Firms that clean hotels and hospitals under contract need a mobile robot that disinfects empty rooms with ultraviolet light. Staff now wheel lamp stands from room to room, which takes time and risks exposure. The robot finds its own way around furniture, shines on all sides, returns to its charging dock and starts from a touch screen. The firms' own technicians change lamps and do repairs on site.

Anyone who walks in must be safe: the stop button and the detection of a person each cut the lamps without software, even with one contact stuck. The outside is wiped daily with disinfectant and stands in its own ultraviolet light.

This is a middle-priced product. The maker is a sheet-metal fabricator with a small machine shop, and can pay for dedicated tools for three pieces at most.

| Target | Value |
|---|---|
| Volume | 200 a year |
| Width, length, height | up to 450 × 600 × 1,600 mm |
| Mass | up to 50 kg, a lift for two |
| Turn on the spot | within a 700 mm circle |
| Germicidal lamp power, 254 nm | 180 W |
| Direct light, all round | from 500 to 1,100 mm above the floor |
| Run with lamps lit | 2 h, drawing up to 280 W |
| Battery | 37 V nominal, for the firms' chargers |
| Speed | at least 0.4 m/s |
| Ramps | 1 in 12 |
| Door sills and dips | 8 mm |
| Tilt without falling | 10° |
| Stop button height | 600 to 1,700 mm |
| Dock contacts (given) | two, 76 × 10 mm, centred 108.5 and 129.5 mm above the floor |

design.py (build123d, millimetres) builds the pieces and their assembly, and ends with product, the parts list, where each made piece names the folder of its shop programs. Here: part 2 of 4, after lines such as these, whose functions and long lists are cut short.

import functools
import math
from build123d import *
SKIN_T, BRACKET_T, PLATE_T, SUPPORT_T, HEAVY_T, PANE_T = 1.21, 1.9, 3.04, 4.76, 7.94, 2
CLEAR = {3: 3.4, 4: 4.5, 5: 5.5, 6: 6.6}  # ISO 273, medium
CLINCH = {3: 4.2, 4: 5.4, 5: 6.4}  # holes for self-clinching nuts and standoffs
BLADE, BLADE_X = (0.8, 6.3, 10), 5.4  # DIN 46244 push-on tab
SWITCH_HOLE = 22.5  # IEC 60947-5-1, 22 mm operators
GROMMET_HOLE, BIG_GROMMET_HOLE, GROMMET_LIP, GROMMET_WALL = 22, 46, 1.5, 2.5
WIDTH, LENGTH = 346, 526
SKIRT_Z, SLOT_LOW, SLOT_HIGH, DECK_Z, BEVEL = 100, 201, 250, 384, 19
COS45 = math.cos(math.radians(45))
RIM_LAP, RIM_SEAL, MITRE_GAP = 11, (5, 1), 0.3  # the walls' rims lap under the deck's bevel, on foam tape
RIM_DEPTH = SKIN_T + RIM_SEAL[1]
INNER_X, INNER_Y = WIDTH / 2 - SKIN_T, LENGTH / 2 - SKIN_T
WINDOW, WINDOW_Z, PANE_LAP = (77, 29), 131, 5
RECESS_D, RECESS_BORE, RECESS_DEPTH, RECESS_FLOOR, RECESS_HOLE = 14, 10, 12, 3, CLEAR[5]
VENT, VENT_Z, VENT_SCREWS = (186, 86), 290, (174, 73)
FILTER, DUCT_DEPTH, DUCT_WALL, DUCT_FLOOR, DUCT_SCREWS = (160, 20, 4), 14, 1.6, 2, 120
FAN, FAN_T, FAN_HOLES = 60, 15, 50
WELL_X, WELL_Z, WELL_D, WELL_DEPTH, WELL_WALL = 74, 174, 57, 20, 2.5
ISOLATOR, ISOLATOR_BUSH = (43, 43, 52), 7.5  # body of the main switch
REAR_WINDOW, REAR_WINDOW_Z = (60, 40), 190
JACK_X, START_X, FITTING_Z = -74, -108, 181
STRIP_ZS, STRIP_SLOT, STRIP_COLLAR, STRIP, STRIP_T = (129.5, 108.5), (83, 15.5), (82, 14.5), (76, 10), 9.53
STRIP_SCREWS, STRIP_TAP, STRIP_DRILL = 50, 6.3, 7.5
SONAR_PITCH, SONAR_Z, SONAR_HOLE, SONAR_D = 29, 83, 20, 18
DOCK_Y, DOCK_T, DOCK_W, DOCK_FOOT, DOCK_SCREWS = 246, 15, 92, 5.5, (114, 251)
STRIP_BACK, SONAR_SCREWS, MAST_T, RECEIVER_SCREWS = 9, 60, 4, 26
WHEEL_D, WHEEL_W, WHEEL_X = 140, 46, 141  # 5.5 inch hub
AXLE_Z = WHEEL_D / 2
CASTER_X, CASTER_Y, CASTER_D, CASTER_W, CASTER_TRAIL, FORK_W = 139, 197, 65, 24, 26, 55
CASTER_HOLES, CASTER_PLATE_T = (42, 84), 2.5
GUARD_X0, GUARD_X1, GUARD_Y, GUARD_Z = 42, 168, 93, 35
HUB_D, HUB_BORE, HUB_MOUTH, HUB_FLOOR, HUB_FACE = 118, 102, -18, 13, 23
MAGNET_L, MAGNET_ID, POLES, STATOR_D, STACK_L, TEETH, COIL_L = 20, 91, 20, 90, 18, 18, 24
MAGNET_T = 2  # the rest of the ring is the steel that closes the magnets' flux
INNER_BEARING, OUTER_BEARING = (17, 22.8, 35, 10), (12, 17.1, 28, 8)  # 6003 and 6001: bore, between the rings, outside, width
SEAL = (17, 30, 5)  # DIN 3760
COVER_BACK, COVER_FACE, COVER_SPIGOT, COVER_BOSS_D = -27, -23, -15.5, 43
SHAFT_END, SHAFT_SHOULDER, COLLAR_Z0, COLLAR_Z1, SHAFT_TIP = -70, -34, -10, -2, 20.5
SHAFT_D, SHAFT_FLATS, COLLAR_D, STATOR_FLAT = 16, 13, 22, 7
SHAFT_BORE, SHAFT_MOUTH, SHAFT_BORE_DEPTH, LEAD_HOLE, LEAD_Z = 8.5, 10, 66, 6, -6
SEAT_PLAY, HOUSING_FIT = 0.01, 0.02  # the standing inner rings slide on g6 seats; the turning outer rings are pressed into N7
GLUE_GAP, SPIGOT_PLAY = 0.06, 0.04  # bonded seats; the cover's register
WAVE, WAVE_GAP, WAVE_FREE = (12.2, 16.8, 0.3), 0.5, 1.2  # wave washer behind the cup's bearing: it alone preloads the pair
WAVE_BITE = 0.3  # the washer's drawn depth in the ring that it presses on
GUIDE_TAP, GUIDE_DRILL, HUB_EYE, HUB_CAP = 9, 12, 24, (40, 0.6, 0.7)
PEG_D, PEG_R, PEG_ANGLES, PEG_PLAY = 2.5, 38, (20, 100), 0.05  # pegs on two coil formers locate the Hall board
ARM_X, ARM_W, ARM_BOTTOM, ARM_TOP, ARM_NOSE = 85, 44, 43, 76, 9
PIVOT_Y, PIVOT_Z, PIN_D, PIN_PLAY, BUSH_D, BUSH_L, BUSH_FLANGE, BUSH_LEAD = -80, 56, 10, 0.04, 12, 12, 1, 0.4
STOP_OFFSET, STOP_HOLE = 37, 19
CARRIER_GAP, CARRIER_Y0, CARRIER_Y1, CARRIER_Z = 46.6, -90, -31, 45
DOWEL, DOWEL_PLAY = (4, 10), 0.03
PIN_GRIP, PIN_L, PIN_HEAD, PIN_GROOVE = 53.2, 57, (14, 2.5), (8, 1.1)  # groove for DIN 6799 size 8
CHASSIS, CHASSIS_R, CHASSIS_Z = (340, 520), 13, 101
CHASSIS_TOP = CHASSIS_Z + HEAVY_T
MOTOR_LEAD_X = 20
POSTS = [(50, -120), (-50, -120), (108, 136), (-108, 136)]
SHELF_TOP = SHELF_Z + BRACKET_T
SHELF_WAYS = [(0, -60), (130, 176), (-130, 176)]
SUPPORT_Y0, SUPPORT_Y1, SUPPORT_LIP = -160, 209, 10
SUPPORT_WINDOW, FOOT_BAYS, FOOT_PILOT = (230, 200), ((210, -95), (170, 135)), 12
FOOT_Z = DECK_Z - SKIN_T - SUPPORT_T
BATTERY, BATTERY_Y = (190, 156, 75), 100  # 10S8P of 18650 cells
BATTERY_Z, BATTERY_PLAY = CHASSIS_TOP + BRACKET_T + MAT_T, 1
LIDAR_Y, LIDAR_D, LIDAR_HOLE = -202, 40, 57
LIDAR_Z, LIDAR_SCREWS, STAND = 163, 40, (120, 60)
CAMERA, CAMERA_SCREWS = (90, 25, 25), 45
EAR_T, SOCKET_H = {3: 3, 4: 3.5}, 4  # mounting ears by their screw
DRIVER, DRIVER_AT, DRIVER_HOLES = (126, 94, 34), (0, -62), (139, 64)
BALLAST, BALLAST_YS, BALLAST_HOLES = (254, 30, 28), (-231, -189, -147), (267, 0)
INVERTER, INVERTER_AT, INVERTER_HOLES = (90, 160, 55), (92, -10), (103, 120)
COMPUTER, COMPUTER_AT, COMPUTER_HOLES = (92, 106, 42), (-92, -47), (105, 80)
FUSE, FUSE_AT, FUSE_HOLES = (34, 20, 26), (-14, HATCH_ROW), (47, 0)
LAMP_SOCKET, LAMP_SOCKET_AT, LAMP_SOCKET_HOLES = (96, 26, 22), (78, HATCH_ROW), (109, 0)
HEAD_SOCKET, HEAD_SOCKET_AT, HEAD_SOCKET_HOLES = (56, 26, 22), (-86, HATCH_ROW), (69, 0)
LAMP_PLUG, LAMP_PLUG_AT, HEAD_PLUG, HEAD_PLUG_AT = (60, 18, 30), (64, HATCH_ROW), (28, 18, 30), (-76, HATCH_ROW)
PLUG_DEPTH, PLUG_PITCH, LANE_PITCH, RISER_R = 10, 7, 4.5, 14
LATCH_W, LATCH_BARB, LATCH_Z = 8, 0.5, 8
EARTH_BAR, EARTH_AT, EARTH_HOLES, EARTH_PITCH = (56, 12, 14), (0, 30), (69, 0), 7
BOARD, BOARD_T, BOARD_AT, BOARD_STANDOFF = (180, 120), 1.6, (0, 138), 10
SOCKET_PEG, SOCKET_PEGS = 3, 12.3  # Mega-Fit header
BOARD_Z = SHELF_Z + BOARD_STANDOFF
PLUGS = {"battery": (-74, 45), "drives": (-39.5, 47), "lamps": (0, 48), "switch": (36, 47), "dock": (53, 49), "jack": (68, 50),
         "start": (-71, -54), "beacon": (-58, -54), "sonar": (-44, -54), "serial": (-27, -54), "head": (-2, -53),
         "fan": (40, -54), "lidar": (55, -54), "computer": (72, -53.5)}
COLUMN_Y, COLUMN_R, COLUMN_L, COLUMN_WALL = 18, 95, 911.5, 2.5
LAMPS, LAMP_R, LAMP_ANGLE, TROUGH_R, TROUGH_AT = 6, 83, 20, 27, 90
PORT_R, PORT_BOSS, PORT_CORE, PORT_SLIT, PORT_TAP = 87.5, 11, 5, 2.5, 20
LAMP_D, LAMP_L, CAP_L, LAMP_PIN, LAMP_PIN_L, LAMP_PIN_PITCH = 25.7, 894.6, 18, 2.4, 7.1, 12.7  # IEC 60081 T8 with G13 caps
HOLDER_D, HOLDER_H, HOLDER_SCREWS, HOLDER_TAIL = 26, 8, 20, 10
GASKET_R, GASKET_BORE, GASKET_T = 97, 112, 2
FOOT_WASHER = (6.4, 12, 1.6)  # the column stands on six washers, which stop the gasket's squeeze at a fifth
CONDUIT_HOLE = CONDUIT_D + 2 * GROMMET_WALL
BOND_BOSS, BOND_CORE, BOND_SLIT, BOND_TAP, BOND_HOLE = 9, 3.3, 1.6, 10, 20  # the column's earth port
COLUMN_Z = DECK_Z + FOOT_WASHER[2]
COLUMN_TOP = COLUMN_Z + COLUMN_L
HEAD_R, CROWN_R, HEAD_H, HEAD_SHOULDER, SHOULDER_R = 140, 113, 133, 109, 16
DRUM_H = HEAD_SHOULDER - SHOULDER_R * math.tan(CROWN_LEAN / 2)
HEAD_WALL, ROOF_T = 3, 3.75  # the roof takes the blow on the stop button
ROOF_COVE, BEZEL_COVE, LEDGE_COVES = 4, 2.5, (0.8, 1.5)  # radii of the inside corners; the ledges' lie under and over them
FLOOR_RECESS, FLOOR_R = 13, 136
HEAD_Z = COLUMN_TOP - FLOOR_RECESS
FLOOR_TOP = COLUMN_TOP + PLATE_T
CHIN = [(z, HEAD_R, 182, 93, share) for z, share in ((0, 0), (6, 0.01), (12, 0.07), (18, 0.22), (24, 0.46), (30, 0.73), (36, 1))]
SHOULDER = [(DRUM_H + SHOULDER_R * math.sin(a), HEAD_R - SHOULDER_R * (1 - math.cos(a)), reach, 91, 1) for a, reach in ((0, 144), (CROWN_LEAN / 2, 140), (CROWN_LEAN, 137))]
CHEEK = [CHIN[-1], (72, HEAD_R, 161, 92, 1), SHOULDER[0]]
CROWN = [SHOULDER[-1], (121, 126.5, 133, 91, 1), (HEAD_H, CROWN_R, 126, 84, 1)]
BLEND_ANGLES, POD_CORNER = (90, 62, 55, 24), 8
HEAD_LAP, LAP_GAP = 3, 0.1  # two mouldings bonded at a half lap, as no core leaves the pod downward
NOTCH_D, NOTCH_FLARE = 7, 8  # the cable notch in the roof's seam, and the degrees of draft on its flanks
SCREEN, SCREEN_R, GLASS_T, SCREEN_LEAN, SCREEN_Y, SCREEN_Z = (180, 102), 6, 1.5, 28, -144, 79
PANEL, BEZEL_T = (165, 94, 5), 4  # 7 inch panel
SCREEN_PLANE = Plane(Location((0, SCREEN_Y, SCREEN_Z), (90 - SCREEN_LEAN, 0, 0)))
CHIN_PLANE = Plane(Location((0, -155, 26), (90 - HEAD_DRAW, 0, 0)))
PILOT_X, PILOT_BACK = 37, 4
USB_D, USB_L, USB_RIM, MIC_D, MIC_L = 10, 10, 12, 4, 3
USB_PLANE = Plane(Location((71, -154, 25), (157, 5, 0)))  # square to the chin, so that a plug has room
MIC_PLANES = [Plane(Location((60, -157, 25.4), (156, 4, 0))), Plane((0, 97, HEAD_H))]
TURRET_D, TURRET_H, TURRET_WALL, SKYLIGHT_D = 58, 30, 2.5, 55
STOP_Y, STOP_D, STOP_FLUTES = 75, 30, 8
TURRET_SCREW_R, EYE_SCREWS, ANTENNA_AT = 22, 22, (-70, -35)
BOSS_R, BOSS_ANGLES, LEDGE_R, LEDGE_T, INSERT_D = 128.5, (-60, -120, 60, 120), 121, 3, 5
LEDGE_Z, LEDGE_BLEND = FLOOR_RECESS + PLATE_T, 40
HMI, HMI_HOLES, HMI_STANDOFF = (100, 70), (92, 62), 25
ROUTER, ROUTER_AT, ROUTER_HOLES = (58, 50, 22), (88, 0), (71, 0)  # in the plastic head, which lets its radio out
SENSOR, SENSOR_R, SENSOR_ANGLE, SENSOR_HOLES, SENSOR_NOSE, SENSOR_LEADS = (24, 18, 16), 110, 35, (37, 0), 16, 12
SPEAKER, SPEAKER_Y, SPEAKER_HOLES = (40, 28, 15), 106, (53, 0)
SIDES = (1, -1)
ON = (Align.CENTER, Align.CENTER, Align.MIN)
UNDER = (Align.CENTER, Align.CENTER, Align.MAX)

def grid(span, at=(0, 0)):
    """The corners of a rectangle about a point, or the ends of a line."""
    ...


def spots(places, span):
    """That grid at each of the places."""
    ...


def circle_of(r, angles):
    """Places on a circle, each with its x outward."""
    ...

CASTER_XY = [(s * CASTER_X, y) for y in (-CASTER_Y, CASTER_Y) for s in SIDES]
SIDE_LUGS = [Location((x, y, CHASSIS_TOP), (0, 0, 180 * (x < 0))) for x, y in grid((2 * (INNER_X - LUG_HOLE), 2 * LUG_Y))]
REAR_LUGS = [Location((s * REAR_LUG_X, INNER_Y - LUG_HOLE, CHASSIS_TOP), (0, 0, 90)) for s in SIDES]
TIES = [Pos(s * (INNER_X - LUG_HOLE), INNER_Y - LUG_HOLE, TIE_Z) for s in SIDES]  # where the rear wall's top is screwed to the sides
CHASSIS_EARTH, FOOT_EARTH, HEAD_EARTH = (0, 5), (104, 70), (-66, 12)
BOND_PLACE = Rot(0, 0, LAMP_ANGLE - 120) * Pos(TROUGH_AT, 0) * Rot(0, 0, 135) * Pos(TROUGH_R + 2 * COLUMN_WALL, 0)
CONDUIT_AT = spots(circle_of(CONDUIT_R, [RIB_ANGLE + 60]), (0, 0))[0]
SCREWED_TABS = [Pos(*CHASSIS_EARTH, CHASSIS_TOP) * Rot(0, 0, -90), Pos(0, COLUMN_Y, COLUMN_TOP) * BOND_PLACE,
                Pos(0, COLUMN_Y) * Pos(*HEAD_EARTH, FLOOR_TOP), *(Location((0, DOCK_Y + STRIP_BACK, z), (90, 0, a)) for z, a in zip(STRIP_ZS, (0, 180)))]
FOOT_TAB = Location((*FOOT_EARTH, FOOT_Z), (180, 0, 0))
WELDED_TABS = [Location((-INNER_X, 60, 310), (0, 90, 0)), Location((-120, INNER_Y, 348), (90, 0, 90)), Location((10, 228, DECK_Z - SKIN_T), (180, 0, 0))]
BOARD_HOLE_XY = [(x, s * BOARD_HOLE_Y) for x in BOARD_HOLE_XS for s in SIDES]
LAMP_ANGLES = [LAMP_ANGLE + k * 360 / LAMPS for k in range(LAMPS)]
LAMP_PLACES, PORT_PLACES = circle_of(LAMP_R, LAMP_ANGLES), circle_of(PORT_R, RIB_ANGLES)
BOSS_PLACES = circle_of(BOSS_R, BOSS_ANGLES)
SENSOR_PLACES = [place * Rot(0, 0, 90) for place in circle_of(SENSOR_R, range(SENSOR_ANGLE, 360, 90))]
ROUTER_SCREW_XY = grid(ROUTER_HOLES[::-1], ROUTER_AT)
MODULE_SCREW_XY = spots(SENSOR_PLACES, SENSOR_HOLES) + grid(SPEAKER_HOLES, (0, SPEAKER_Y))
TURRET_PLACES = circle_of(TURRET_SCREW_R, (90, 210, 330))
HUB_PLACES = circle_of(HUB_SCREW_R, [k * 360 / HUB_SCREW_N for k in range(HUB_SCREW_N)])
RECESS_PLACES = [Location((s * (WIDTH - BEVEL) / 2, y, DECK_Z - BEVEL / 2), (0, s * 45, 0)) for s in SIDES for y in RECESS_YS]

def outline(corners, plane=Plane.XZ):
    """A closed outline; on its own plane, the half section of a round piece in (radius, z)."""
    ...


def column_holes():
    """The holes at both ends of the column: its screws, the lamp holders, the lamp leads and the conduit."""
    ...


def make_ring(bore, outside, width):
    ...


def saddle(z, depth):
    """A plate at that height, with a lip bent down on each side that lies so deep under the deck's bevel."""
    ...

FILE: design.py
def make_hub_cover():
    r, spigot, boss = HUB_D / 2, (HUB_BORE - SPIGOT_PLAY) / 2, COVER_BOSS_D / 2
    seat, seal, shoulder = (INNER_BEARING[2] - HOUSING_FIT) / 2, SEAL[1] / 2, COLLAR_Z0 - INNER_BEARING[3]
    with BuildPart() as cover:
        revolve(outline([(seal + 0.4, COVER_BACK), (boss - 4, COVER_BACK), (boss, COVER_FACE), (r - 0.5, COVER_FACE), (r, COVER_FACE + 0.5), (r, HUB_MOUTH), (spigot, HUB_MOUTH),
                         (spigot, COVER_SPIGOT - 0.4), (spigot - 0.4, COVER_SPIGOT), (boss, COVER_SPIGOT), (boss, COLLAR_Z0 - 0.5), (boss - 0.5, COLLAR_Z0),
                         (seat + 0.5, COLLAR_Z0), (seat, COLLAR_Z0 - 0.5), (seat, shoulder), (seal, shoulder), (seal, COVER_BACK + 0.4)]), Axis.Z)
        with Locations(HUB_PLACES):
            Hole(CLEAR[3] / 2)
    return cover.part


# ---- Column
def column_section():
    """Six hollow ribs with a reflecting trough between each two, a screw port in each rib, and one for the earth wire."""
    with BuildSketch() as sketch:
        Circle(COLUMN_R)
        Circle(COLUMN_R - COLUMN_WALL, mode=Mode.SUBTRACT)
        with PolarLocations(TROUGH_AT, LAMPS, LAMP_ANGLE):
            Circle(TROUGH_R + COLUMN_WALL)
            Circle(TROUGH_R, mode=Mode.SUBTRACT)
        Circle(COLUMN_R, mode=Mode.INTERSECT)
        with Locations(PORT_PLACES):
            Circle(PORT_BOSS / 2)
        with Locations(BOND_PLACE):
            Circle(BOND_BOSS / 2)
        fillet(vertices(), 1)
        with Locations(PORT_PLACES):
            Circle(PORT_CORE / 2, mode=Mode.SUBTRACT)
            Rectangle(PORT_BOSS, PORT_SLIT, align=(Align.MAX, Align.CENTER), mode=Mode.SUBTRACT)
        with Locations(BOND_PLACE):
            Circle(BOND_CORE / 2, mode=Mode.SUBTRACT)
            Rectangle(BOND_BOSS, BOND_SLIT, align=(Align.MIN, Align.CENTER), mode=Mode.SUBTRACT)
    return sketch.sketch


def make_column():
    with BuildPart() as column:
        extrude(column_section(), COLUMN_L)
        with Locations((0, 0, 0), (0, 0, COLUMN_L - PORT_TAP)), Locations(PORT_PLACES):
            Cylinder(6 / 2, PORT_TAP, align=ON, mode=Mode.SUBTRACT)
        with Locations((0, 0, COLUMN_L)), Locations(BOND_PLACE):
            Cylinder(4 / 2, BOND_TAP, align=UNDER, mode=Mode.SUBTRACT)
    return column.part


def make_foot_gasket():
    """Lies under the column and the lower lamp holders, and seals all their holes in the deck."""
    holes = column_holes()
    with BuildPart() as gasket:
        with BuildSketch():
            Circle(GASKET_R)
            add(holes, mode=Mode.SUBTRACT)
            Circle(GASKET_BORE / 2, mode=Mode.SUBTRACT)
            SlotCenterPoint(Vector(CONDUIT_AT) / 2, CONDUIT_AT, CONDUIT_HOLE + 4 * GROMMET_LIP, mode=Mode.SUBTRACT)
            with Locations(PORT_PLACES):
                Circle(FOOT_WASHER[1] / 2 + 0.3, mode=Mode.SUBTRACT)
        extrude(amount=GASKET_T)
    return gasket.part


def make_foot_plate():
    """Carries the column under the deck. The heads of the two rear support screws pilot it fore and aft."""
    holes = column_holes()
    with BuildPart() as foot:
        add(saddle(FOOT_Z, RECESS_DEPTH))
        with BuildSketch():
            with Locations((0, COLUMN_Y)):
                add(holes)
            for (width, y), end in zip(FOOT_BAYS, (SUPPORT_Y0, SUPPORT_Y1)):
                with Locations((0, end)):
                    RectangleRounded(width, 2 * abs(end - y), 20)
            with Locations(POSTS[2:]):
                Circle(FOOT_PILOT / 2)
            with Locations(FOOT_EARTH):
                Circle(4 / 2)
        extrude(amount=SUPPORT_T, mode=Mode.SUBTRACT)
        with Locations((0, 0, -FOOT_Z)), Locations(RECESS_PLACES):
            Cylinder(CLEAR[6] / 2, 2 * RECESS_DEPTH, align=UNDER, mode=Mode.SUBTRACT)
    return foot.part


# ---- Head
def make_head_floor():
    with BuildPart() as floor:
        Cylinder(FLOOR_R, PLATE_T, align=ON)
        extrude(column_holes(), PLATE_T, mode=Mode.SUBTRACT)
        for d, places in ((CLEAR[4] + 0.5, BOSS_PLACES), (3, MODULE_SCREW_XY), (CLINCH[3], grid(HMI_HOLES) + ROUTER_SCREW_XY), (CLINCH[4], [HEAD_EARTH]),
                          (SENSOR_NOSE + 0.5, SENSOR_PLACES), (BOND_HOLE, [BOND_PLACE])):
            with Locations(places):
                Hole(d / 2)
        with BuildSketch(), Locations((0, SPEAKER_Y)), GridLocations(9, 0, 4, 1):
            SlotOverall(20, 5, rotation=90)
        extrude(amount=PLATE_T, mode=Mode.SUBTRACT)
    return floor.part


def head_plan(z, r, reach, half, share):
    """One level of the head: a circle whose front is drawn out toward the screen pod."""
    rim = [Vector(r, 0).rotate(Axis.Z, -a) for a in BLEND_ANGLES]
    pod = [Vector(0, -reach), Vector(half - POD_CORNER, -reach), Vector(half + 1, POD_CORNER - reach), rim[3]]
    flank = Vector(1, 0).get_angle(pod[3] - pod[2]) + 5
    points = [p + (q - p) * share for p, q in zip(rim, pod)]
    ways = [Vector(1, 0).rotate(Axis.Z, (90 - a) * (1 - share) + b * share) for a, b in zip(BLEND_ANGLES, (0, 0, flank, 90 - BLEND_ANGLES[3]))]
    with BuildSketch(Plane.XY.offset(z)) as plan:
        with BuildLine():
            for p, q, u, v in zip(points, points[1:], ways, ways[1:]):
                Bezier(p, p + u * (q - p).length / 3, q - v * (q - p).length / 3, q)
            mirror(about=Plane.YZ)
            ThreePointArc(rim[3], (0, r), (-rim[3].X, rim[3].Y))
        make_face()
    return plan.sketch


def inset(rows, wall):
    """Those rows, so far under the head's skin."""
    lift = lambda z: wall * (0 < z <= CHIN[-1][0]) - wall * ROOF_T / HEAD_WALL * max(0, z - DRUM_H) / (HEAD_H - DRUM_H)
    return [(z + lift(z), r - wall, reach - wall, half - wall, share) for z, r, reach, half, share in rows]


@functools.cache
def head_body(wall=0):
    """The head's outside or, with a wall, what lies so deep under its skin."""
    with BuildPart() as body:
        for rows in (CHIN, CHEEK, SHOULDER, CROWN):
            loft([head_plan(*row) for row in inset(rows, wall)])
        with Locations(SCREEN_PLANE.offset(-BEZEL_T if wall else 0)):
            Box(4 * HEAD_R, 4 * HEAD_R, HEAD_R, align=ON, mode=Mode.SUBTRACT)
    return body.part


@functools.cache
def head_room():
    """The room inside the head's front, coved where the wall meets roof, bezel and ledges."""
    ledges = head_ledges(BOSS_ANGLES[:2])
    with BuildPart() as room:
        for rows in (CHIN, CHEEK, SHOULDER, CROWN):
            with BuildPart() as band:
                loft([head_plan(*row) for row in inset(rows, HEAD_WALL)])
                split(bisect_by=SCREEN_PLANE.offset(-BEZEL_T), keep=Keep.BOTTOM)
                if rows is CROWN:
                    fillet(wall_corners(band, HEAD_H - ROOF_T), ROOF_COVE)
                fillet(faces().filter_by(SCREEN_PLANE).edges().filter_by(lambda e: e.geom_type != GeomType.LINE or e.center().Z > CROWN[1][0]), BEZEL_COVE)
                if rows is CHIN:
                    add(ledges, mode=Mode.SUBTRACT)
                    for z, cove in zip((LEDGE_Z, LEDGE_Z + LEDGE_T), LEDGE_COVES):
                        fillet(wall_corners(band, z), cove)
    return room.part


def drum_wall(outer, inner):
    """The half section of a layer of the head's drum, between two depths under its skin."""
    with BuildSketch(Plane.XZ) as wall:
        for depth, mode in ((outer, Mode.ADD), (inner, Mode.SUBTRACT)):
            *blend, crown = [(r, z) for z, r, *_ in inset(SHOULDER + CROWN[-1:], depth)]
            with BuildLine():
                ThreePointArc(*blend)
                Polyline(blend[-1], crown, (0, crown[1]), (0, 0), (blend[0][0], 0), blend[0])
            make_face(mode=mode)
        fillet(vertices().sort_by_distance(crown)[0], ROOF_COVE)
    return wall.sketch


def head_ledges(angles):
    """Two ledges that stand on the head's floor, blended into each other; each takes a heat-set M4 insert."""
    reach = 40
    corners = [(LEDGE_R, LEDGE_Z), (LEDGE_R + reach, LEDGE_Z), (LEDGE_R + reach, LEDGE_Z + LEDGE_T + 1.7), (LEDGE_R, LEDGE_Z + LEDGE_T)]
    with BuildPart() as ledges:
        for angle in angles:
            extrude(outline(corners, Plane.XZ.rotated((0, 0, angle))), HEAD_R, both=True)
        fillet(edges().filter_by(Axis.Z).sort_by_distance((0, 0, 0))[0], LEDGE_BLEND)
    return ledges.part


def wall_corners(part, z):
    """The long curves in which the flat faces at that height meet the head's wall."""
    flats = part.faces().filter_by(GeomType.PLANE).filter_by_position(Axis.Z, z - 1, z + 1)
    return flats.edges().filter_by(lambda e: e.geom_type != GeomType.LINE and e.length > 1.5 * LEDGE_BLEND)


def head_lap(outer, inner):
    """A layer of the drum just ahead of the seam."""
    with BuildPart() as lap:
        revolve(drum_wall(outer, inner), Axis.Z)
        Box(4 * HEAD_R, HEAD_LAP, 4 * HEAD_H, align=(Align.CENTER, Align.MAX, Align.CENTER), mode=Mode.INTERSECT)
    return lap.part


def roof_notch(way):
    """Lets the ceiling camera's cable through the seam; in the half that bulges along way * y, it widens toward the other half."""
    with BuildPart() as notch:
        with BuildSketch(Location((0, min(way, 0) * HEAD_LAP, HEAD_H), (0, 0, way * 90))):
            with BuildLine():
                end = CenterArc((0, 0), NOTCH_D / 2, NOTCH_FLARE - 90, 180 - 2 * NOTCH_FLARE)
                Polyline(end @ 1, end @ 1 + (end % 1) * NOTCH_D, end @ 0 - (end % 0) * NOTCH_D, end @ 0)
            make_face()
        extrude(amount=2 * HEAD_WALL, both=True)
    return notch.part


def front_moulding():
    flare = SCREEN_LEAN + 1
    with BuildPart() as front:
        add(head_body())
        add(head_room(), mode=Mode.SUBTRACT)
        split(bisect_by=Plane.XZ)
        add([head_lap(HEAD_WALL / 2, 2 * HEAD_WALL), roof_notch(-1)], mode=Mode.SUBTRACT)
        with BuildSketch(CHIN_PLANE.offset(12)), Locations((PILOT_X, 0)):
            Circle(3 / 2)
        extrude(amount=35, dir=-CHIN_PLANE.z_dir, taper=-0.5, mode=Mode.SUBTRACT)
        with BuildSketch(SCREEN_PLANE.offset(-GLASS_T)):
            RectangleRounded(SCREEN[0] + 0.5, SCREEN[1] + 0.4, SCREEN_R)
        extrude(amount=GLASS_T, taper=-flare, mode=Mode.SUBTRACT)
        with BuildSketch(SCREEN_PLANE.offset(-BEZEL_T)) as window:
            RectangleRounded(PANEL[0] + 1, PANEL[1] + 1, 1)
        extrude(amount=BEZEL_T - GLASS_T, taper=-flare, mode=Mode.SUBTRACT)
        extrude(window.sketch, -BEZEL_COVE, mode=Mode.SUBTRACT)
    return front.part


def make_head_front():
    with BuildPart() as front:
        add(front_moulding())
        with BuildSketch():
            with Locations(*TURRET_PLACES[1:], (0, -EYE_SCREWS / 2)):
                Circle(CLEAR[3] / 2)
        extrude(amount=HEAD_H + 1, mode=Mode.SUBTRACT)
        with Locations(BOSS_PLACES[:2]):
            Cylinder(INSERT_D / 2, 2 * FLOOR_RECESS, align=ON, mode=Mode.SUBTRACT)
        for d, plane in ((USB_D, USB_PLANE), (MIC_D, MIC_PLANES[0])):
            with Locations(plane):
                Cylinder(d / 2, 4 * HEAD_WALL, mode=Mode.SUBTRACT)
    return front.part


def back_moulding():
    with BuildPart() as back:
        add(head_ledges(BOSS_ANGLES[2:]))
        Cylinder(HEAD_R - HEAD_WALL / 2, HEAD_H, align=ON, mode=Mode.INTERSECT)
        revolve(drum_wall(0, HEAD_WALL), Axis.Z, 180)
        for z, cove in zip((LEDGE_Z, LEDGE_Z + LEDGE_T), LEDGE_COVES):
            fillet(wall_corners(back, z), cove)
        add(head_lap(HEAD_WALL / 2 + LAP_GAP, HEAD_WALL))
        add(roof_notch(1), mode=Mode.SUBTRACT)
    return back.part


def make_head_back():
    with BuildPart() as back:
        add(back_moulding())
        with Locations(BOSS_PLACES[2:]):
            Cylinder(INSERT_D / 2, 2 * FLOOR_RECESS, align=ON, mode=Mode.SUBTRACT)
        with Locations(TURRET_PLACES[0], (0, EYE_SCREWS / 2)):
            Hole(CLEAR[3] / 2)
        with Locations((0, STOP_Y)):
            Hole(SWITCH_HOLE / 2)
        with Locations(MIC_PLANES[1]):
            Hole(MIC_D / 2, 2 * HEAD_WALL)
    return back.part


def make_turret():
    r, inside, seat, waist = TURRET_D / 2, TURRET_D / 2 - TURRET_WALL, SKYLIGHT_D / 2 + 0.2, TURRET_H / 2
    with BuildPart() as turret:
        revolve(outline([(inside, 0), (r, 0), (r, waist - 0.6), (r - 0.5, waist), (r, waist + 0.6), (r, TURRET_H), (seat, TURRET_H), (seat, TURRET_H - PANE_T),
                         (inside - 3, TURRET_H - PANE_T), (inside - 3, TURRET_H - 4), (inside, TURRET_H - 7)]), Axis.Z)
        with BuildSketch(), Locations(TURRET_PLACES):
            Circle(3.5)
            Rectangle(inside - TURRET_SCREW_R + 1, 7, align=(Align.MIN, Align.CENTER))
            Circle(2.3 / 2, mode=Mode.SUBTRACT)
        extrude(amount=10)
    return turret.part


def make_turret_window():
    with BuildPart() as window:
        with BuildSketch():
            Circle(SKYLIGHT_D / 2)
        extrude(amount=PANE_T)
    return window.part


def make_power_board():
    with BuildPart() as board:
        with BuildSketch():
            Rectangle(*BOARD)
            with Locations(BOARD_HOLE_XY):
                Circle(3.2 / 2, mode=Mode.SUBTRACT)
            with Locations(PLUGS["lamps"]), Locations(grid((SOCKET_PEGS, 0), (0, -SOCKET_PEG))):
                Circle(SOCKET_PEG / 2, mode=Mode.SUBTRACT)
        extrude(amount=BOARD_T)
    return board.part


# ---- Bought: fasteners
def make_button_screw(d, length):
    """ISO 7380."""
    head, height, key = {3: (5.7, 1.65, 2), 4: (7.6, 2.2, 2.5), 5: (9.5, 2.75, 3), 6: (10.5, 3.3, 4)}[d]
    with BuildPart() as screw:
        with BuildSketch(Plane.XZ):
            with BuildLine():
                edge = Polyline((0.65 * key, height), (0, height), (0, -length), (0.4 * d, -length), (d / 2, 0.1 * d - length), (d / 2, 0), (head / 2, 0), (head / 2, 0.15 * height))
                RadiusArc(edge @ 1, edge @ 0, -0.6 * head)
            make_face()
        revolve(axis=Axis.Z)
        with BuildSketch(Plane.XY.offset(height)):
            RegularPolygon(key / 2, 6, major_radius=False)
        extrude(amount=-0.6 * height, mode=Mode.SUBTRACT)
    return screw.part


def make_tapping_screw():
    """Pan head, 2.9 x 9.5."""
    with BuildPart() as screw:
        revolve(outline([(0, 2.4), (1.8, 2.4), (2.75, 1.4), (2.75, 0), (1.45, 0), (1.45, -7.2), (0.3, -9.5), (0, -9.5)]), Axis.Z)
        with BuildSketch(Plane.XY.offset(2.4)):
            Rectangle(3, 0.7)
            Rectangle(0.7, 3)
        extrude(amount=-1.3, mode=Mode.SUBTRACT)
    return screw.part


def make_nut(d, flats, height):
    with BuildPart() as nut:
        with BuildSketch():
            RegularPolygon(flats / 2, 6, major_radius=False)
            Circle(d / 2, mode=Mode.SUBTRACT)
        extrude(amount=height)
    return nut.part


def make_round(*corners):
    """A round bought part from its half section."""
    with BuildPart() as part:
        revolve(outline(corners), Axis.Z)
    return part.part


def make_clinch_nut(d):
    shank, (body, height) = CLINCH[d], {3: (6.3, 1.5), 4: (7.9, 2), 5: (8.7, 2)}[d]
    return make_round((d / 2, -0.9), (shank / 2, -0.9), (shank / 2, 0), (body / 2, 0), (body / 2, height), (d / 2, height))


def make_insert(length):
    return make_round((2, 0), (INSERT_D / 2, 0), (INSERT_D / 2, -length), (2, -length))


def make_tab(hole=0):
    """A push-on tab that is screwed on or, without a hole, stud-welded."""
    with BuildPart() as tab:
        with BuildSketch():
            Circle(4)
            Rectangle(BLADE_X, BLADE[1], align=(Align.MIN, Align.CENTER))
        extrude(amount=BLADE[0])
        with Locations((BLADE_X, 0)):
            Box(*BLADE, align=ON)
        if hole:
            Hole(hole / 2)
    return tab.part


def make_pin_clip():
    """DIN 6799, size 8."""
    with BuildPart() as clip:
        with BuildSketch():
            Circle(8)
            Circle(PIN_GROOVE[0] / 2, mode=Mode.SUBTRACT)
            Polygon((0, -2.8), (9, -4.6), (9, 4.6), (0, 2.8), align=None, mode=Mode.SUBTRACT)
        extrude(amount=1)
    return clip.part


def make_dowel():
    with BuildPart() as dowel:
        Cylinder(DOWEL[0] / 2, DOWEL[1], align=ON)
        chamfer(edges().filter_by(GeomType.CIRCLE), 0.4)
    return dowel.part


def make_wave_washer():
    """As fitted, pressing on the bearing's inner ring."""
    r, t, height = WAVE[1] / 2, WAVE[2], WAVE_GAP + WAVE_BITE
    bend = r * r / (2 * (height - t))
    with BuildPart() as washer:
        with BuildSketch(Plane.XZ), Locations((0, bend)):
            Circle(bend)
            Circle(bend - t, mode=Mode.SUBTRACT)
        extrude(amount=WAVE[1], both=True)
        add(make_ring(*WAVE[:2], 2 * height).moved(Pos(0, 0, -t)), mode=Mode.INTERSECT)
    return washer.part


def make_grommet(hole, sheet):
    r, lip, bore = hole / 2, hole / 2 + GROMMET_LIP, hole / 2 - GROMMET_WALL
    return make_round((bore, -1.5), (lip, -1.5), (lip, 0), (r, 0), (r, sheet), (lip, sheet), (lip, sheet + 1.5), (bore, sheet + 1.5))


def make_cable_entry(sheet, leads):
    """A split grommet whose membrane grips each lead (x, y, diameter)."""
    with BuildPart() as entry:
        add(make_grommet(BIG_GROMMET_HOLE, sheet))
        Cylinder(BIG_GROMMET_HOLE / 2 - 1, sheet, align=ON)
        for x, y, d in leads:
            with Locations((x, y)):
                Hole(d / 2)
    return entry.part


def make_deck_seal():
    """Foam tape all round under the edge of the deck's bevel, which lies on z = 0."""
    with BuildPart() as seal:
        for turn, out in ((0, WIDTH / 2), (90, LENGTH / 2), (180, WIDTH / 2), (270, LENGTH / 2)):
            near = (WIDTH + LENGTH) / 2 - out - RIM_DEPTH * COS45
            far = near - RIM_SEAL[0] * COS45
            bed = Plane(Rot(0, 0, turn) * Location((out, 0, 0), (0, 45, 0)) * Pos(-0.5, 0, -RIM_DEPTH))
            extrude(outline([(0, -near), (0, near), (-RIM_SEAL[0], far), (-RIM_SEAL[0], -far)], bed), RIM_SEAL[1])
    return seal.part


def make_pad(length, width, thickness, corner=1):
    with BuildPart() as pad:
        with BuildSketch():
            RectangleRounded(length, width, corner)
        extrude(amount=thickness)
    return pad.part


# ---- Bought: running gear
def make_tyre():
    with BuildPart() as tyre:
        Cylinder(WHEEL_D / 2, WHEEL_W)
        fillet(edges().filter_by(GeomType.CIRCLE), 5)
        Hole((HUB_D + GLUE_GAP) / 2)
    return tyre.part


def make_hub_cap():
    """Its spigot centres it in the cup's eye."""
    (d, flange, depth), spigot = HUB_CAP, HUB_EYE / 2 - 0.1
    return make_round((0, -depth), (spigot, -depth), (spigot, 0), (d / 2, 0), (d / 2, flange), (0, flange))


def make_magnet_ring():
    with BuildPart() as ring:
        with BuildSketch():
            Circle((HUB_BORE - GLUE_GAP) / 2)
            Circle(MAGNET_ID / 2, mode=Mode.SUBTRACT)
            with PolarLocations(MAGNET_ID / 2, POLES):
                Rectangle(2 * MAGNET_T, 1.5, mode=Mode.SUBTRACT)
        extrude(amount=MAGNET_L / 2, both=True)
    return ring.part


@functools.cache
def make_stator():
    r = STATOR_D / 2
    with BuildPart() as stator:
        with BuildSketch():
            Circle(r)
            Circle(r - 2, mode=Mode.SUBTRACT)
            with PolarLocations(r, TEETH, 180 / TEETH):
                Rectangle(6, 2.5, mode=Mode.SUBTRACT)
            with PolarLocations(r - 10, TEETH):
                Rectangle(18, 5)
            Circle(r - 17)
            Circle(r - 22, mode=Mode.SUBTRACT)
        extrude(amount=STACK_L / 2, both=True)
        with Locations((0, 0, COLLAR_Z1)):
            Cylinder(r - 21, 5, align=ON)
            Cylinder(13, HUB_FLOOR - COLLAR_Z1 - 1.5, align=ON)
        with BuildSketch():
            Circle(SHAFT_D / 2)
            with Locations((0, STATOR_FLAT + GLUE_GAP / 2)):
                Rectangle(SHAFT_D, SHAFT_D, align=(Align.CENTER, Align.MIN), mode=Mode.SUBTRACT)
        extrude(amount=STACK_L, both=True, mode=Mode.SUBTRACT)
    return stator.part


def make_winding():
    r = STATOR_D / 2
    with BuildPart() as winding:
        with PolarLocations(r - 9.7, TEETH):
            Box(13.5, 9.6, COIL_L)
            Box(13.5, 5, STACK_L, mode=Mode.SUBTRACT)
        with BuildSketch(Plane.XY.offset(-COIL_L / 2)):
            Circle(r - 15)
            Circle(r - 17.5, mode=Mode.SUBTRACT)
        extrude(amount=(COIL_L - STACK_L) / 2)
        with Locations((0, 0, -COIL_L / 2)), Locations(circle_of(PEG_R, PEG_ANGLES)):
            Cylinder(PEG_D / 2, 2, align=UNDER)
        chamfer(edges().group_by(Axis.Z)[0], 0.4)
    return winding.part


def make_hall_board():
    """An arc on the end turns: three Hall sensors face the magnets, and the reading head faces the encoder ring."""
    with BuildPart() as board:
        revolve(outline([(28, 0), (47, 0), (47, -1.2), (28, -1.2)]), Axis.Z, 120)
        with Locations(circle_of(45.3, (36, 60, 84))):
            Box(3, 4, 1.2, align=ON)
        with Locations(circle_of(29.6, (60,))):
            Box(6, 6, 2.5, align=UNDER)
        with Locations(circle_of(PEG_R, PEG_ANGLES)):
            Hole((PEG_D + PEG_PLAY) / 2)
    return board.part


def make_caster_plate():
    with BuildPart() as plate:
        with BuildSketch():
            RectangleRounded(CASTER_HOLES[0] + 14, CASTER_HOLES[1] + 14, 7)
            with GridLocations(*CASTER_HOLES, 2, 2):
                Circle(CLEAR[5] / 2, mode=Mode.SUBTRACT)
        extrude(amount=-CASTER_PLATE_T)
        revolve(outline([(0, 0), (25, 0), (25, -5), (23, -7), (5, -7), (5, -10.2), (9, -10.2), (9, -12), (0, -12)]), Axis.Z)
    return plate.part


def make_caster_fork():
    r, top, axle = FORK_W / 2, -7.1, CASTER_D / 2 - CHASSIS_Z
    heel = CASTER_TRAIL + 10
    with BuildPart() as fork:
        for inset, mode in ((0, Mode.ADD), (3, Mode.SUBTRACT)):
            with BuildSketch(Plane.XY.offset(top - inset)):
                Circle(r - inset)
                Rectangle(2 * (r - inset), heel, align=(Align.CENTER, Align.MIN))
            extrude(amount=-CHASSIS_Z, mode=mode)
        with BuildSketch(Plane.YZ):
            Polygon((-r, 0), (-r, -24), (CASTER_TRAIL - 8, axle - 7), (heel, axle - 7), (heel, 0), align=None)
            fillet(vertices().group_by(Axis.Y)[0], 8)
        extrude(amount=r, both=True, mode=Mode.INTERSECT)
        Hole(5.05)
        with BuildSketch(Plane.YZ), Locations((CASTER_TRAIL, axle)):
            Circle(4)
        extrude(amount=r, both=True)
        with BuildSketch(Plane.YZ.offset(r), Plane.YZ.offset(-r - 3.5)), Locations((CASTER_TRAIL, axle)):
            RegularPolygon(5, 6, major_radius=False)
        extrude(amount=3.5)
    return fork.part


def make_caster_wheel():
    with BuildPart() as wheel:
        Cylinder(CASTER_D / 2, CASTER_W)
        fillet(edges().filter_by(GeomType.CIRCLE), 10)
        with BuildSketch(Plane.XY.offset(CASTER_W / 2 - 2), Plane.XY.offset(-CASTER_W / 2)):
            Circle(CASTER_D / 2 - 12)
        extrude(amount=2, mode=Mode.SUBTRACT)
        Cylinder(7, FORK_W - 6.6)
        Hole(4.05)
    return wheel.part


# ---- Bought: electrics
def shrouds(leads, height):
    """The section of a keyed socket round each lead (x, y, diameter)."""
    with BuildSketch(Plane.XY.offset(height)) as sketch:
        for x, y, d in leads:
            with Locations((x, y)):
                Rectangle(d + 4, d + 4)
        for x, y, d in leads:
            with Locations((x, y)):
                RectangleRounded(d + 1, d + 1, 1, mode=Mode.SUBTRACT)
                Rectangle(1, d / 2 + 1.2, align=(Align.CENTER, Align.MIN), mode=Mode.SUBTRACT)
    return sketch.sketch


def make_unit(size, holes, leads, screw=4, fins=0):
    """A cased unit on two mounting rails, with its sockets and any cooling fins on top."""
    length, width, height = size
    with BuildPart() as unit:
        with BuildSketch(Plane.XY.offset(1.5)):
            RectangleRounded(length, width, 2)
        extrude(amount=height - 1.5)
        chamfer(edges().group_by(Axis.Z)[-1], 1)
        with BuildSketch():
            with GridLocations(holes[0] - 4, 0, 2, 1):
                RectangleRounded(15, width - 1, 2)
            with Locations(grid(holes)):
                Circle(CLEAR[screw] / 2, mode=Mode.SUBTRACT)
        extrude(amount=EAR_T[screw])
        if fins:
            with BuildSketch(Plane.XY.offset(height)), GridLocations(7, 0, fins, 1):
                Rectangle(4, width - 50)
            extrude(amount=-5, mode=Mode.SUBTRACT)
        extrude(shrouds(leads, height), SOCKET_H)
    return unit.part


def plug_section(size, play=0):
    """The outline of a multi-way plug; one corner is cut off as its key."""
    x, y = size[0] / 2 + play, size[1] / 2 + play
    return outline([(-x, -y), (x, -y), (x, y - 3), (x - 3, y), (-x, y)], Plane.XY)


def make_mast_socket(size, holes, leads, plug_size, plug_x):
    mouth = plug_section(plug_size, 0.02)
    with BuildPart() as socket:
        add(make_unit(size, holes, leads))
        with BuildSketch(Plane.XY.offset(size[2])), Locations((plug_x, 0)):
            add(mouth)
        extrude(amount=-PLUG_DEPTH, mode=Mode.SUBTRACT)
        with Locations((plug_x, size[1] / 2, size[2] - PLUG_DEPTH + LATCH_Z + 0.1)):
            Box(LATCH_W + 1, size[1], LATCH_Z - 1, align=UNDER, mode=Mode.SUBTRACT)
    return socket.part


def make_mast_plug(size):
    """Its latch is an arm that stands free of the body, with a barb that the thumb presses back."""
    y = size[1] / 2
    with BuildPart() as plug:
        extrude(plug_section(size), size[2])
        chamfer(edges().group_by(Axis.Z)[0], 0.8)
        with Locations((0, y, 1.5)):
            Box(LATCH_W + 2, 6, size[2], align=ON, mode=Mode.SUBTRACT)
        arm = [(y - 1, 1.5), (y, 1.5), (y, LATCH_Z - 3), (y + LATCH_BARB, LATCH_Z), (y, LATCH_Z), (y, 2 * PLUG_DEPTH), (y - 1, 2 * PLUG_DEPTH)]
        extrude(outline(arm, Plane.YZ), LATCH_W / 2, both=True)
    return plug.part


def make_person_sensor():
    """Its nose goes through the head's floor; the lens lies in a facet at 45 degrees, toward -y."""
    r, tip, facet = SENSOR_NOSE / 2, -PLATE_T - FLOOR_RECESS, 5
    with BuildPart() as sensor:
        with Locations((0, 0, tip)):
            Cylinder(r, 2 - tip, align=ON)
        with Locations(Location((0, facet / 2 - r + 2, tip + facet / 2), (135, 0, 0))):
            Box(SENSOR_NOSE, 2 * SENSOR_NOSE, r, align=ON, mode=Mode.SUBTRACT)
            Hole(facet / 2, 0.3)
        add(make_unit(SENSOR, SENSOR_HOLES, [(*p, 4) for p in grid((SENSOR_LEADS, 0))], 3))
    return sensor.part


def make_battery(leads):
    with BuildPart() as pack:
        Box(*BATTERY, align=ON)
        fillet(edges(), 3)
        extrude(shrouds(leads, BATTERY[2]), SOCKET_H)
    return pack.part


def make_lidar():
    neck = SLOT_LOW - LIDAR_Z
    with BuildPart() as lidar:
        with BuildSketch():
            RectangleRounded(56, 56, 6)
        extrude(amount=neck - 4)
        Cylinder(LIDAR_HOLE / 2 - 1, neck + 0.5, align=ON)
        Cylinder(LIDAR_D / 2, SLOT_HIGH - LIDAR_Z - 2, align=ON)
        fillet(edges().group_by(Axis.Z)[-1], 2)
        with GridLocations(LIDAR_SCREWS, LIDAR_SCREWS, 2, 2):
            Cylinder(3 / 2, 6, align=ON, mode=Mode.SUBTRACT)
    return lidar.part


def make_depth_camera():
    with BuildPart() as camera:
        with BuildSketch():
            SlotOverall(*CAMERA[:2])
        extrude(amount=CAMERA[2])
        with Locations([(x, 0, CAMERA[2]) for x in (-25, -8, 8, 25)]):
            Hole(4, 1)
        with GridLocations(CAMERA_SCREWS, 0, 2, 1):
            Cylinder(3 / 2, 6, align=ON, mode=Mode.SUBTRACT)
    return camera.part


def make_ceiling_camera():
    with BuildPart() as camera:
        revolve(outline([(0, 0), (15, 0), (15, 11), (7, 11), (7, 21), (9, 21), (9, 26), (0, 26)]), Axis.Z)
        with GridLocations(EYE_SCREWS, 0, 2, 1):
            Cylinder(3 / 2, 6, align=ON, mode=Mode.SUBTRACT)
    return camera.part

def make_sonar():
    with BuildPart() as sonar:
        with BuildSketch():
            RectangleRounded(SONAR_SCREWS + 10, 22, 2)
            with GridLocations(SONAR_SCREWS, 0, 2, 1):
                Circle(3.2 / 2, mode=Mode.SUBTRACT)
        extrude(amount=BOARD_T)
        with GridLocations(SONAR_PITCH, 0, 2, 1):
            Cylinder(SONAR_D / 2, DOCK_T + 0.3, align=UNDER)
        chamfer(edges().group_by(Axis.Z)[0], 1.5)
    return sonar.part


def make_beacon_receiver():
    with BuildPart() as receiver:
        Box(40, 24, 7, align=ON)
        with GridLocations(10, 0, 2, 1):
            Cylinder(3, 8.5, align=ON)
        with GridLocations(RECEIVER_SCREWS, 0, 2, 1):
            Cylinder(3 / 2, 6, align=ON, mode=Mode.SUBTRACT)
    return receiver.part


def make_fan():
    with BuildPart() as fan:
        with BuildSketch():
            RectangleRounded(FAN, FAN, 4)
            Circle(FAN / 2 - 2, mode=Mode.SUBTRACT)
            Circle(12)
            with PolarLocations(19.5, 7):
                Rectangle(20, 1.5, rotation=20)
            with GridLocations(FAN_HOLES, FAN_HOLES, 2, 2):
                Circle(CLEAR[4] / 2, mode=Mode.SUBTRACT)
        extrude(amount=FAN_T)
    return fan.part


def switch_body(depth):
    """The half section of a 22 mm operator behind its panel, with its bezel."""
    return [(0, -depth), (10, -depth), (10, -11), (11, -11), (11, 0), (12.5, 0), (12.5, 1), (11.5, 2)]


def make_main_switch():
    """Its body bears on the back of the panel, z = 0; its nut goes on in front."""
    with BuildPart() as switch:
        with BuildSketch():
            RectangleRounded(*ISOLATOR[:2], 4)
        extrude(amount=-ISOLATOR[2])
        Cylinder(22 / 2, ISOLATOR_BUSH, align=ON)
        with BuildSketch(Plane.XY.offset(ISOLATOR_BUSH)):
            SlotOverall(20, 6, rotation=90)
        extrude(amount=12)
    return switch.part


def make_stop_mushroom():
    with BuildPart() as mushroom:
        with Locations((0, 0, 4)):
            Cylinder(STOP_D / 2, 9, align=ON)
        fillet(edges().group_by(Axis.Z)[-1], 3)
        with PolarLocations(STOP_D / 2 + 2.5, STOP_FLUTES):
            Hole(4)
        with Locations((0, 0, 2)):
            Cylinder(10, 2, align=ON)
    return mushroom.part


def make_lamp_cap():
    """G13; its face lies on z = 0 and its pins point down."""
    with BuildPart() as cap:
        Cylinder(LAMP_D / 2 - 0.5, CAP_L, align=ON)
        chamfer(edges().group_by(Axis.Z)[0], 1)
        with GridLocations(0, LAMP_PIN_PITCH, 1, 2):
            Cylinder(LAMP_PIN / 2, LAMP_PIN_L, align=UNDER)
    return cap.part


def make_lamp_holder():
    """G13 twist-lock: the pins enter through the slot and turn a quarter into the spring contacts."""
    with BuildPart() as holder:
        Cylinder(HOLDER_D / 2, HOLDER_H, align=ON)
        Cylinder(HOLDER_TAIL / 2, 6, align=UNDER)
        with BuildSketch(Plane.XY.offset(HOLDER_H)):
            Circle((LAMP_PIN_PITCH + LAMP_PIN) / 2)
            Circle((LAMP_PIN_PITCH - LAMP_PIN) / 2, mode=Mode.SUBTRACT)
            with Locations((LAMP_PIN_PITCH / 2, 0)):
                Rectangle(HOLDER_D, LAMP_PIN + 0.5)
            with Locations(circle_of((LAMP_PIN_PITCH + LAMP_PIN) / 2 + 0.4, (79, 101, 259, 281))):
                Circle(0.8, mode=Mode.SUBTRACT)  # the contacts' detents
        extrude(amount=-LAMP_PIN_L - 0.1, mode=Mode.SUBTRACT)
        with GridLocations(0, HOLDER_SCREWS, 1, 2):
            Cylinder(3 / 2, 6, align=ON, mode=Mode.SUBTRACT)
    return holder.part


def make_screen():
    with BuildPart() as screen:
        with BuildSketch():
            RectangleRounded(*SCREEN, SCREEN_R)
        extrude(amount=-GLASS_T)
        Box(PANEL[0], PANEL[1], GLASS_T + PANEL[2], align=UNDER)
    return screen.part


def make_interface_board():
    with BuildPart() as board:
        with BuildSketch():
            RectangleRounded(*HMI, 3)
            with GridLocations(*HMI_HOLES, 2, 2):
                Circle(3.2 / 2, mode=Mode.SUBTRACT)
        extrude(amount=BOARD_T)
        with BuildSketch(Plane.XY.offset(BOARD_T)):
            Rectangle(30, 24)
            with GridLocations(0, HMI[1] - 12, 1, 2):
                Rectangle(HMI[0] - 24, 8)
            with GridLocations(HMI[0] - 12, 0, 2, 1):
                Rectangle(8, HMI[1] - 26)
        extrude(amount=6)
    return board.part


def make_usb_socket():
    with BuildPart() as socket:
        revolve(outline([(0, -USB_L), (USB_D / 2, -USB_L), (USB_D / 2, 0.1), (USB_RIM / 2, 0.1), (USB_RIM / 2, 0.7), (0, 0.7)]), Axis.Z)
        with BuildSketch():
            Rectangle(6.9, 1.85)  # USB Micro-B
        extrude(amount=4.3, both=True, mode=Mode.SUBTRACT)
    return socket.part


# ---- Harness
# Each lead has a keyed plug or a push-on receptacle and is laced with ties, and those to hatches and covers have a service loop
def run(d, colour, *corners, body=lambda point: "frame"):
    """A cable through corners, each rounded to a little over three diameters."""
    corners = [Vector(c) for c in corners]
    ways = [(b - a).normalized() for a, b in zip(corners, corners[1:])]
    points = [(corners[0], ways[0])]
    for corner, u, v in zip(corners[1:], ways, ways[1:]):
        back = 3.3 * d * math.tan(math.radians(u.get_angle(v)) / 2)
        points += [(corner - u * back, u), (corner + v * back, v)]
    points.append((corners[-1], ways[-1]))
    return {"d": d, "finish": f"{colour} rubber", "through": [[body(p), [round(c, 2) for c in p], [round(c, 3) for c in w]] for p, w in points]}


def across(start, *legs):
    """Corners from a point: each leg (z, x, y) goes plumb to its height and then level; a bare height ends the way."""
    corners = [tuple(start)]
    for leg in legs:
        z, *place = leg if isinstance(leg, tuple) else (leg,)
        corners += [(*corners[-1][:2], z)] * (z != corners[-1][2]) + [(*place, z)] * bool(place)
    return corners


def plug(name, dx=0):
    return (BOARD_AT[0] + PLUGS[name][0] + dx, BOARD_AT[1] + PLUGS[name][1], BOARD_Z + BOARD_T)


def tip(tab):
    return tuple((tab * Pos(BLADE_X, 0, BLADE[2])).position)


def lane(way, dx, dy):
    """A cable's place in a grommet, or its socket on a unit."""
    return (way[0] + dx, way[1] + dy)


def pairs(at, columns, pitch):
    """The places of the leads in a mast plug or in the conduit; of each two, the front one comes first."""
    return [lane(at, (k - (columns - 1) / 2) * pitch, s * pitch / 2) for k in range(columns) for s in (-1, 1)]


def base_harness():
    middle, left, right = SHELF_WAYS
    battery, fuse, driver = BATTERY_Z + BATTERY[2], SHELF_TOP + FUSE[2], CHASSIS_TOP + DRIVER[2]
    computer, socket, lidar_y, lidar_z = SHELF_TOP + COMPUTER[2], SHELF_TOP + HEAD_SOCKET[2], LIDAR_Y + 28, LIDAR_Z + 20
    switch, switch_z = (WELL_X, INNER_Y - WELL_DEPTH - WELL_WALL - ISOLATOR[2] / 2), WELL_Z + ISOLATOR[1] / 2
    plus, minus = (tip(tab) for tab in SCREWED_TABS[3:])
    return [
        run(4, "red", *across((-70, 164, battery), (212, *lane(right, 8, 10)), (300, *lane(FUSE_AT, -8, 0)), fuse)),
        run(4, "red", *across((*lane(FUSE_AT, 8, 0), fuse), (304, *lane(left, 6, 15)), (216, *lane(switch, 10, 11)), switch_z)),
        run(4, "red", *across(plug("battery", 3.6), (313, 0, 198), (313, *lane(left, 0, 8)), (210, *lane(switch, 10, -11)), switch_z)),
        run(4, "black", *across(plug("battery", -3.6), (294, *lane(right, 12, -2)), (212, -70, 146), battery)),
        run(4, "red", *across(plug("switch"), (306, *lane(left, -12, 7)), (226, *lane(switch, -10, 0)), switch_z)),
        run(6, "black", *across(plug("drives"), (300, -15, 84), (300, *lane(middle, -9, 8)), driver)),
        run(3, "red", *across(plug("dock", 2), (297, *lane(left, 6, -2)), (plus[2], 110, 205), (plus[2], plus[0], 205)), plus),
        run(3, "black", *across(plug("dock", -2), (301, *lane(left, 4, -11)), (117, 110, 205), (117, minus[0], 205)), (minus[0], 228, minus[2]), minus),
        run(4, "black", *across(plug("jack"), (292, *lane(left, -10, -2)), (236, 40, 190), (236, JACK_X, 230), (FITTING_Z, JACK_X, LENGTH / 2 - 13))),
        run(2.5, "grey", *across(plug("start"), (291, -140, 110), (291, *lane(right, -10, 8)), (FITTING_Z, START_X, 215), (FITTING_Z, START_X, LENGTH / 2 - 22))),
        run(2.5, "grey", *across(plug("beacon"), (295, -134, 110), (295, *lane(right, -4, 10)), (222, 0, DOCK_Y + MAST_T + 3), REAR_WINDOW_Z + 12)),
        run(2.5, "grey", *across(plug("sonar"), (299, -128, 110), (299, *lane(right, 2, -8)), (198, -32, DOCK_Y - 1.5), SONAR_Z + 11)),
        run(2.5, "black", *across(plug("fan"), (297, 16, 222), (332, 0, LENGTH / 2 - DUCT_DEPTH - FAN_T / 2), VENT_Z + FAN / 2)),
        run(3, "black", *across(plug("lidar"), (303, 28, 70), (303, *lane(middle, 9, 8)), (lidar_z, 9, lidar_y))),
        run(4, "black", *across(plug("computer"), (317, *lane(COMPUTER_AT, 35, 42)), computer)),
        run(3, "grey", *across(plug("serial"), (312, *lane(COMPUTER_AT, 22, 42)), computer)),
        run(7, "grey", *across(plug("head"), (308, *lane(HEAD_SOCKET_AT, -18, -6)), socket)),
        run(4, "blue", *across((*lane(COMPUTER_AT, 5, 42), computer), (316, -88, 150), (316, *lane(HEAD_SOCKET_AT, -18, 6)), socket)),
        run(4, "blue", *across((*lane(COMPUTER_AT, 35, -36), computer), (316, *lane(middle, -9, -4)), (lidar_z, -9, lidar_y))),
        run(3, "grey", *across((*lane(COMPUTER_AT, 22, -46), computer), (331, *lane(middle, 14, -6)), driver)),
        run(4, "black", *across((*lane(COMPUTER_AT, 8, -42), computer), (323, *lane(middle, 0, -12)), (165, 0, -140), (WINDOW_Z, 0, LIDAR_Y - STAND[1] / 2))),
    ]


def motor_harness(s, arm):
    """From the driver through the shaft's bore; inside, the phases go to the winding and the signals to the Hall board."""
    hub = lambda z, r, y=0: (s * (WHEEL_X + z), y, AXLE_Z + r)
    on = lambda point: arm if abs(point.X) > GUARD_X0 else "frame"
    cable = run(6, "black", *across((s * MOTOR_LEAD_X, -42, CHASSIS_TOP + DRIVER[2]), (167, s * MOTOR_LEAD_X, 0), AXLE_Z), hub(LEAD_Z - 8, 0), body=on)
    cable["through"].insert(-1, [arm, list(hub(SHAFT_END - 3, 0)), [s, 0, 0]])
    leads = [run(1.2, colour, hub(LEAD_Z - 8, 0, y), hub(LEAD_Z, 0, y), hub(LEAD_Z, 14, y), hub(-10.6, 24, y), hub(z, 27.8, y), body=on)
             for colour, y, z in (("yellow", -1, -10.8), ("white", 1, -12))]
    return [cable, *leads]


def lamp_harness():
    """All that carries 230 V is sheathed, so it has double insulation: three cores to each ballast, eight from it, and two to each holder."""
    inverter, ballast, socket = SHELF_TOP + INVERTER[2], SHELF_TOP + BALLAST[2], SHELF_TOP + LAMP_SOCKET[2]
    pins = [(*p, socket + LAMP_PLUG[2] - PLUG_DEPTH) for p in pairs(LAMP_PLUG_AT, LAMPS + 2, PLUG_PITCH)[4:]]
    cables = [run(5, "black", *across(plug("lamps"), (329, *lane(INVERTER_AT, -20, 68)), inverter))]
    for k, (y, inlet) in enumerate(zip(BALLAST_YS[::-1], ((24, 6), (38, -6), (38, 6)))):
        cables.append(run(5, "white", *across((*lane(INVERTER_AT, -12 * k, -68), inverter), (330 + 6 * k, 80, y), ballast)))
        cables.append(run(7, "white", *across((116, y, ballast), (321 + 8 * k, 126, 145), (321 + 8 * k, *lane(LAMP_SOCKET_AT, *inlet)), socket)))
    for angle, front, rear in zip(LAMP_ANGLES[1:] + LAMP_ANGLES[:1], pins[::2], pins[1::2]):
        holder, riser = (tuple(Vector(r, 0).rotate(Axis.Z, angle) + (0, COLUMN_Y))[:2] for r in (LAMP_R, RISER_R))
        low, high = (round(z + 6 * math.cos(math.radians(angle - 60))) for z in (340, 357))  # the longer leads pass under the shorter
        cables.append(run(4.5, "white", *across(front, (low, front[0], 130), (low, *holder), COLUMN_Z - 6)))
        cables.append(run(4.5, "white", *across(rear, (high, rear[0], 130), (high, *riser), (FLOOR_TOP + 18, *holder), COLUMN_TOP + 6)))
    return cables


def earth_harness():
    """A wire to the inverter and to each metal part that a hand can touch: from the earth bar, or on from the lamp plug."""
    chassis, column, head, foot, side, rear, deck = (tip(tab) for tab in (*SCREWED_TABS[:3], FOOT_TAB, *WELDED_TABS))
    socket = SHELF_TOP + LAMP_SOCKET[2]
    starts = [(*lane(EARTH_AT, 0, (k - 2) * EARTH_PITCH), SHELF_TOP + EARTH_BAR[2]) for k in range(5)]
    starts += [(*p, socket + LAMP_PLUG[2] - PLUG_DEPTH) for p in pairs(LAMP_PLUG_AT, LAMPS + 2, PLUG_PITCH)[:4]]
    legs = [[(285, *lane(SHELF_WAYS[0], 1, 13)), (180, *chassis[:2]), chassis[2]],
            [(284, -148, 23), (side[2], -148, side[1]), (side[2], *side[:2])],
            [(284, 34, 30), (323, *lane(INVERTER_AT, -34, 54)), SHELF_TOP + INVERTER[2]],
            [(284, -154, 90), (rear[2], rear[0], 225), (rear[2], *rear[:2])],
            [(288, 40, 74), (288, 94, 74), (288, 94, 170), (288, *lane(LAMP_SOCKET_AT, 24, -6)), socket],
            [(322, -3, COLUMN_Y - 2), (column[2] + 10, *column[:2]), column[2]],
            [(360, *deck[:2]), deck[2]],
            [(328, *foot[:2]), foot[2]],
            [(325, 1, COLUMN_Y + 3), (head[2], *head[:2])]]
    return [run(2.5, "green", *across(start, *way)) for start, way in zip(starts, legs)]


def head_harness():
    """From the head plug up the conduit, and inside the head."""
    axis, head = (0, COLUMN_Y), Pos(0, COLUMN_Y, HEAD_Z)
    sockets, router, roof = COLUMN_TOP + HMI_STANDOFF + BOARD_T + 6, COLUMN_TOP + HMI_STANDOFF + ROUTER[2], HEAD_Z + HEAD_H
    at = lambda plane, x, z: tuple((head * plane.location * Pos(x, 0, z)).position)
    start = lambda x, y, rise: across((*lane(axis, x, y), sockets), sockets + rise)
    chain = [lane(axis, *p) for p in spots(SENSOR_PLACES[1:] + SENSOR_PLACES[:1], (-SENSOR_LEADS, 0))]  # in and out of each sensor in turn
    sensor, link = FLOOR_TOP + SENSOR[2], router + 9
    ends = [(4, "black", (sockets + 16, *lane(axis, -28, 29)), sockets), (4, "grey", (link, *chain[0]), sensor),
            (4, "blue", (router + 18, *lane(axis, *lane(ROUTER_AT, 12, 18))), router), (3, "yellow", (roof - 46, *lane(axis, -3, STOP_Y + 3)), roof - 34),
            (4, "grey", (link, *chain[-1]), sensor), (3, "yellow", (roof - 46, *lane(axis, 3, STOP_Y - 3)), roof - 34)]
    pins, lanes = pairs(HEAD_PLUG_AT, 3, PLUG_PITCH), pairs(lane(axis, *CONDUIT_AT), 3, LANE_PITCH)
    top = SHELF_TOP + HEAD_SOCKET[2] + HEAD_PLUG[2] - PLUG_DEPTH
    return [*(run(d, colour, *across((*pins[k], top), (323 + 7 * (k % 2), *lanes[k]), *legs)) for k, (d, colour, *legs) in enumerate(ends)),
            *(run(4, "grey", *across((*a, sensor), (link, *b), sensor)) for a, b in zip(chain[1::2], chain[2::2])),
            run(4, "blue", *across((*lane(axis, 44, 6), sockets), (router + 18, *lane(axis, *lane(ROUTER_AT, 12, 0))), router)),
            run(3, "black", *across((*lane(axis, 44, -12), sockets), (router + 18, *lane(axis, *lane(ROUTER_AT, 12, -18))), router)),
            run(2, "black", *start(0, -29, 15), at(SCREEN_PLANE, 0, -35), at(SCREEN_PLANE, 0, -GLASS_T - PANEL[2])),
            run(2.5, "black", *start(34, -29, 10), at(USB_PLANE, 0, -USB_L - 14), at(USB_PLANE, 0, -USB_L)),
            run(1.5, "grey", *start(24, -29, 10), at(MIC_PLANES[0], 0, -18), at(MIC_PLANES[0], 0, -MIC_L)),
            run(1.5, "grey", *across((*lane(axis, 30, 29), sockets), (roof - 46, *lane(axis, 0, MIC_PLANES[1].origin.Y)), roof - MIC_L)),
            run(1.5, "grey", *start(14, -29, 20), at(CHIN_PLANE, PILOT_X, -35), at(CHIN_PLANE, PILOT_X, -PILOT_BACK)),
            run(3, "black", *across((*lane(axis, -15, 29), sockets), (sockets + 35, *axis), roof)),
            run(1.5, "grey", *across((*lane(axis, -44, 0), sockets), (sockets + 45, *lane(axis, *ANTENNA_AT)), roof - ROOF_T - 1)),
            run(2, "black", *across((*lane(axis, 12, 29), sockets), (sockets + 14, *lane(axis, 12, SPEAKER_Y)), FLOOR_TOP + SPEAKER[2]))]


if __name__ == "__main__":
    FLIP, FORWARD, BACKWARD = Rot(180, 0, 0), Rot(90, 0, 0), Rot(-90, 0, 0)
    TURNS = (Rot(0, 0, 0), Rot(0, 0, 180))
    HUBS = [turn * Pos(WHEEL_X, 0, AXLE_Z) * Plane.YZ.location for turn in TURNS]
    PINS = [Pos(s * (ARM_X - CARRIER_GAP / 2 - PLATE_T), PIVOT_Y + y, PIVOT_Z) * Rot(0, 90 * s, 0) * Rot(0, 0, 90 + 90 * s) for s in SIDES for y in (0, STOP_OFFSET)]
    CASTERS = [Pos(x, y, CHASSIS_Z) * TURNS[y > 0] for x, y in CASTER_XY]
    CASTER_AXLES = [place * Pos(0, CASTER_TRAIL, CASTER_D / 2 - CHASSIS_Z) * Rot(0, 90, 0) for place in CASTERS]
    FOOT, TOP, HEAD = (Pos(0, COLUMN_Y, z) for z in (COLUMN_Z, COLUMN_TOP, HEAD_Z))
    ROOF, UNDERSIDE, DECK = HEAD * Pos(0, 0, HEAD_H), Pos(0, COLUMN_Y, FOOT_Z), Pos(0, COLUMN_Y, DECK_Z)
    DOCK = Pos(0, DOCK_Y) * FORWARD
    LAMP_FEET = [FOOT * place * Pos(0, 0, HOLDER_H) for place in LAMP_PLACES]
    VENT_XZ = grid(VENT_SCREWS, (0, VENT_Z))
    STRIP_XZ = [p for z in STRIP_ZS for p in grid((STRIP_SCREWS, 0), (0, z))]
    DUCT = Pos(0, LENGTH / 2, VENT_Z) * FORWARD
    FAN_PLACES = [DUCT * Pos(*p, DUCT_DEPTH) for p in grid((FAN_HOLES, FAN_HOLES))]
    DUCT_PLACES = [DUCT * Pos(p) for p in grid((DUCT_SCREWS, 0))]
    NUT_LUGS = [*SIDE_LUGS, *(tie * turn * FLIP for tie, turn in zip(TIES, TURNS)), *REAR_LUGS]
    PACK, SHELF, HEAD_FLOOR = Pos(0, BATTERY_Y, BATTERY_Z), Pos(0, 0, SHELF_TOP), Pos(0, COLUMN_Y, FLOOR_TOP)
    ROUTER_PLACE = TOP * Pos(*ROUTER_AT, HMI_STANDOFF) * Rot(0, 0, 90)
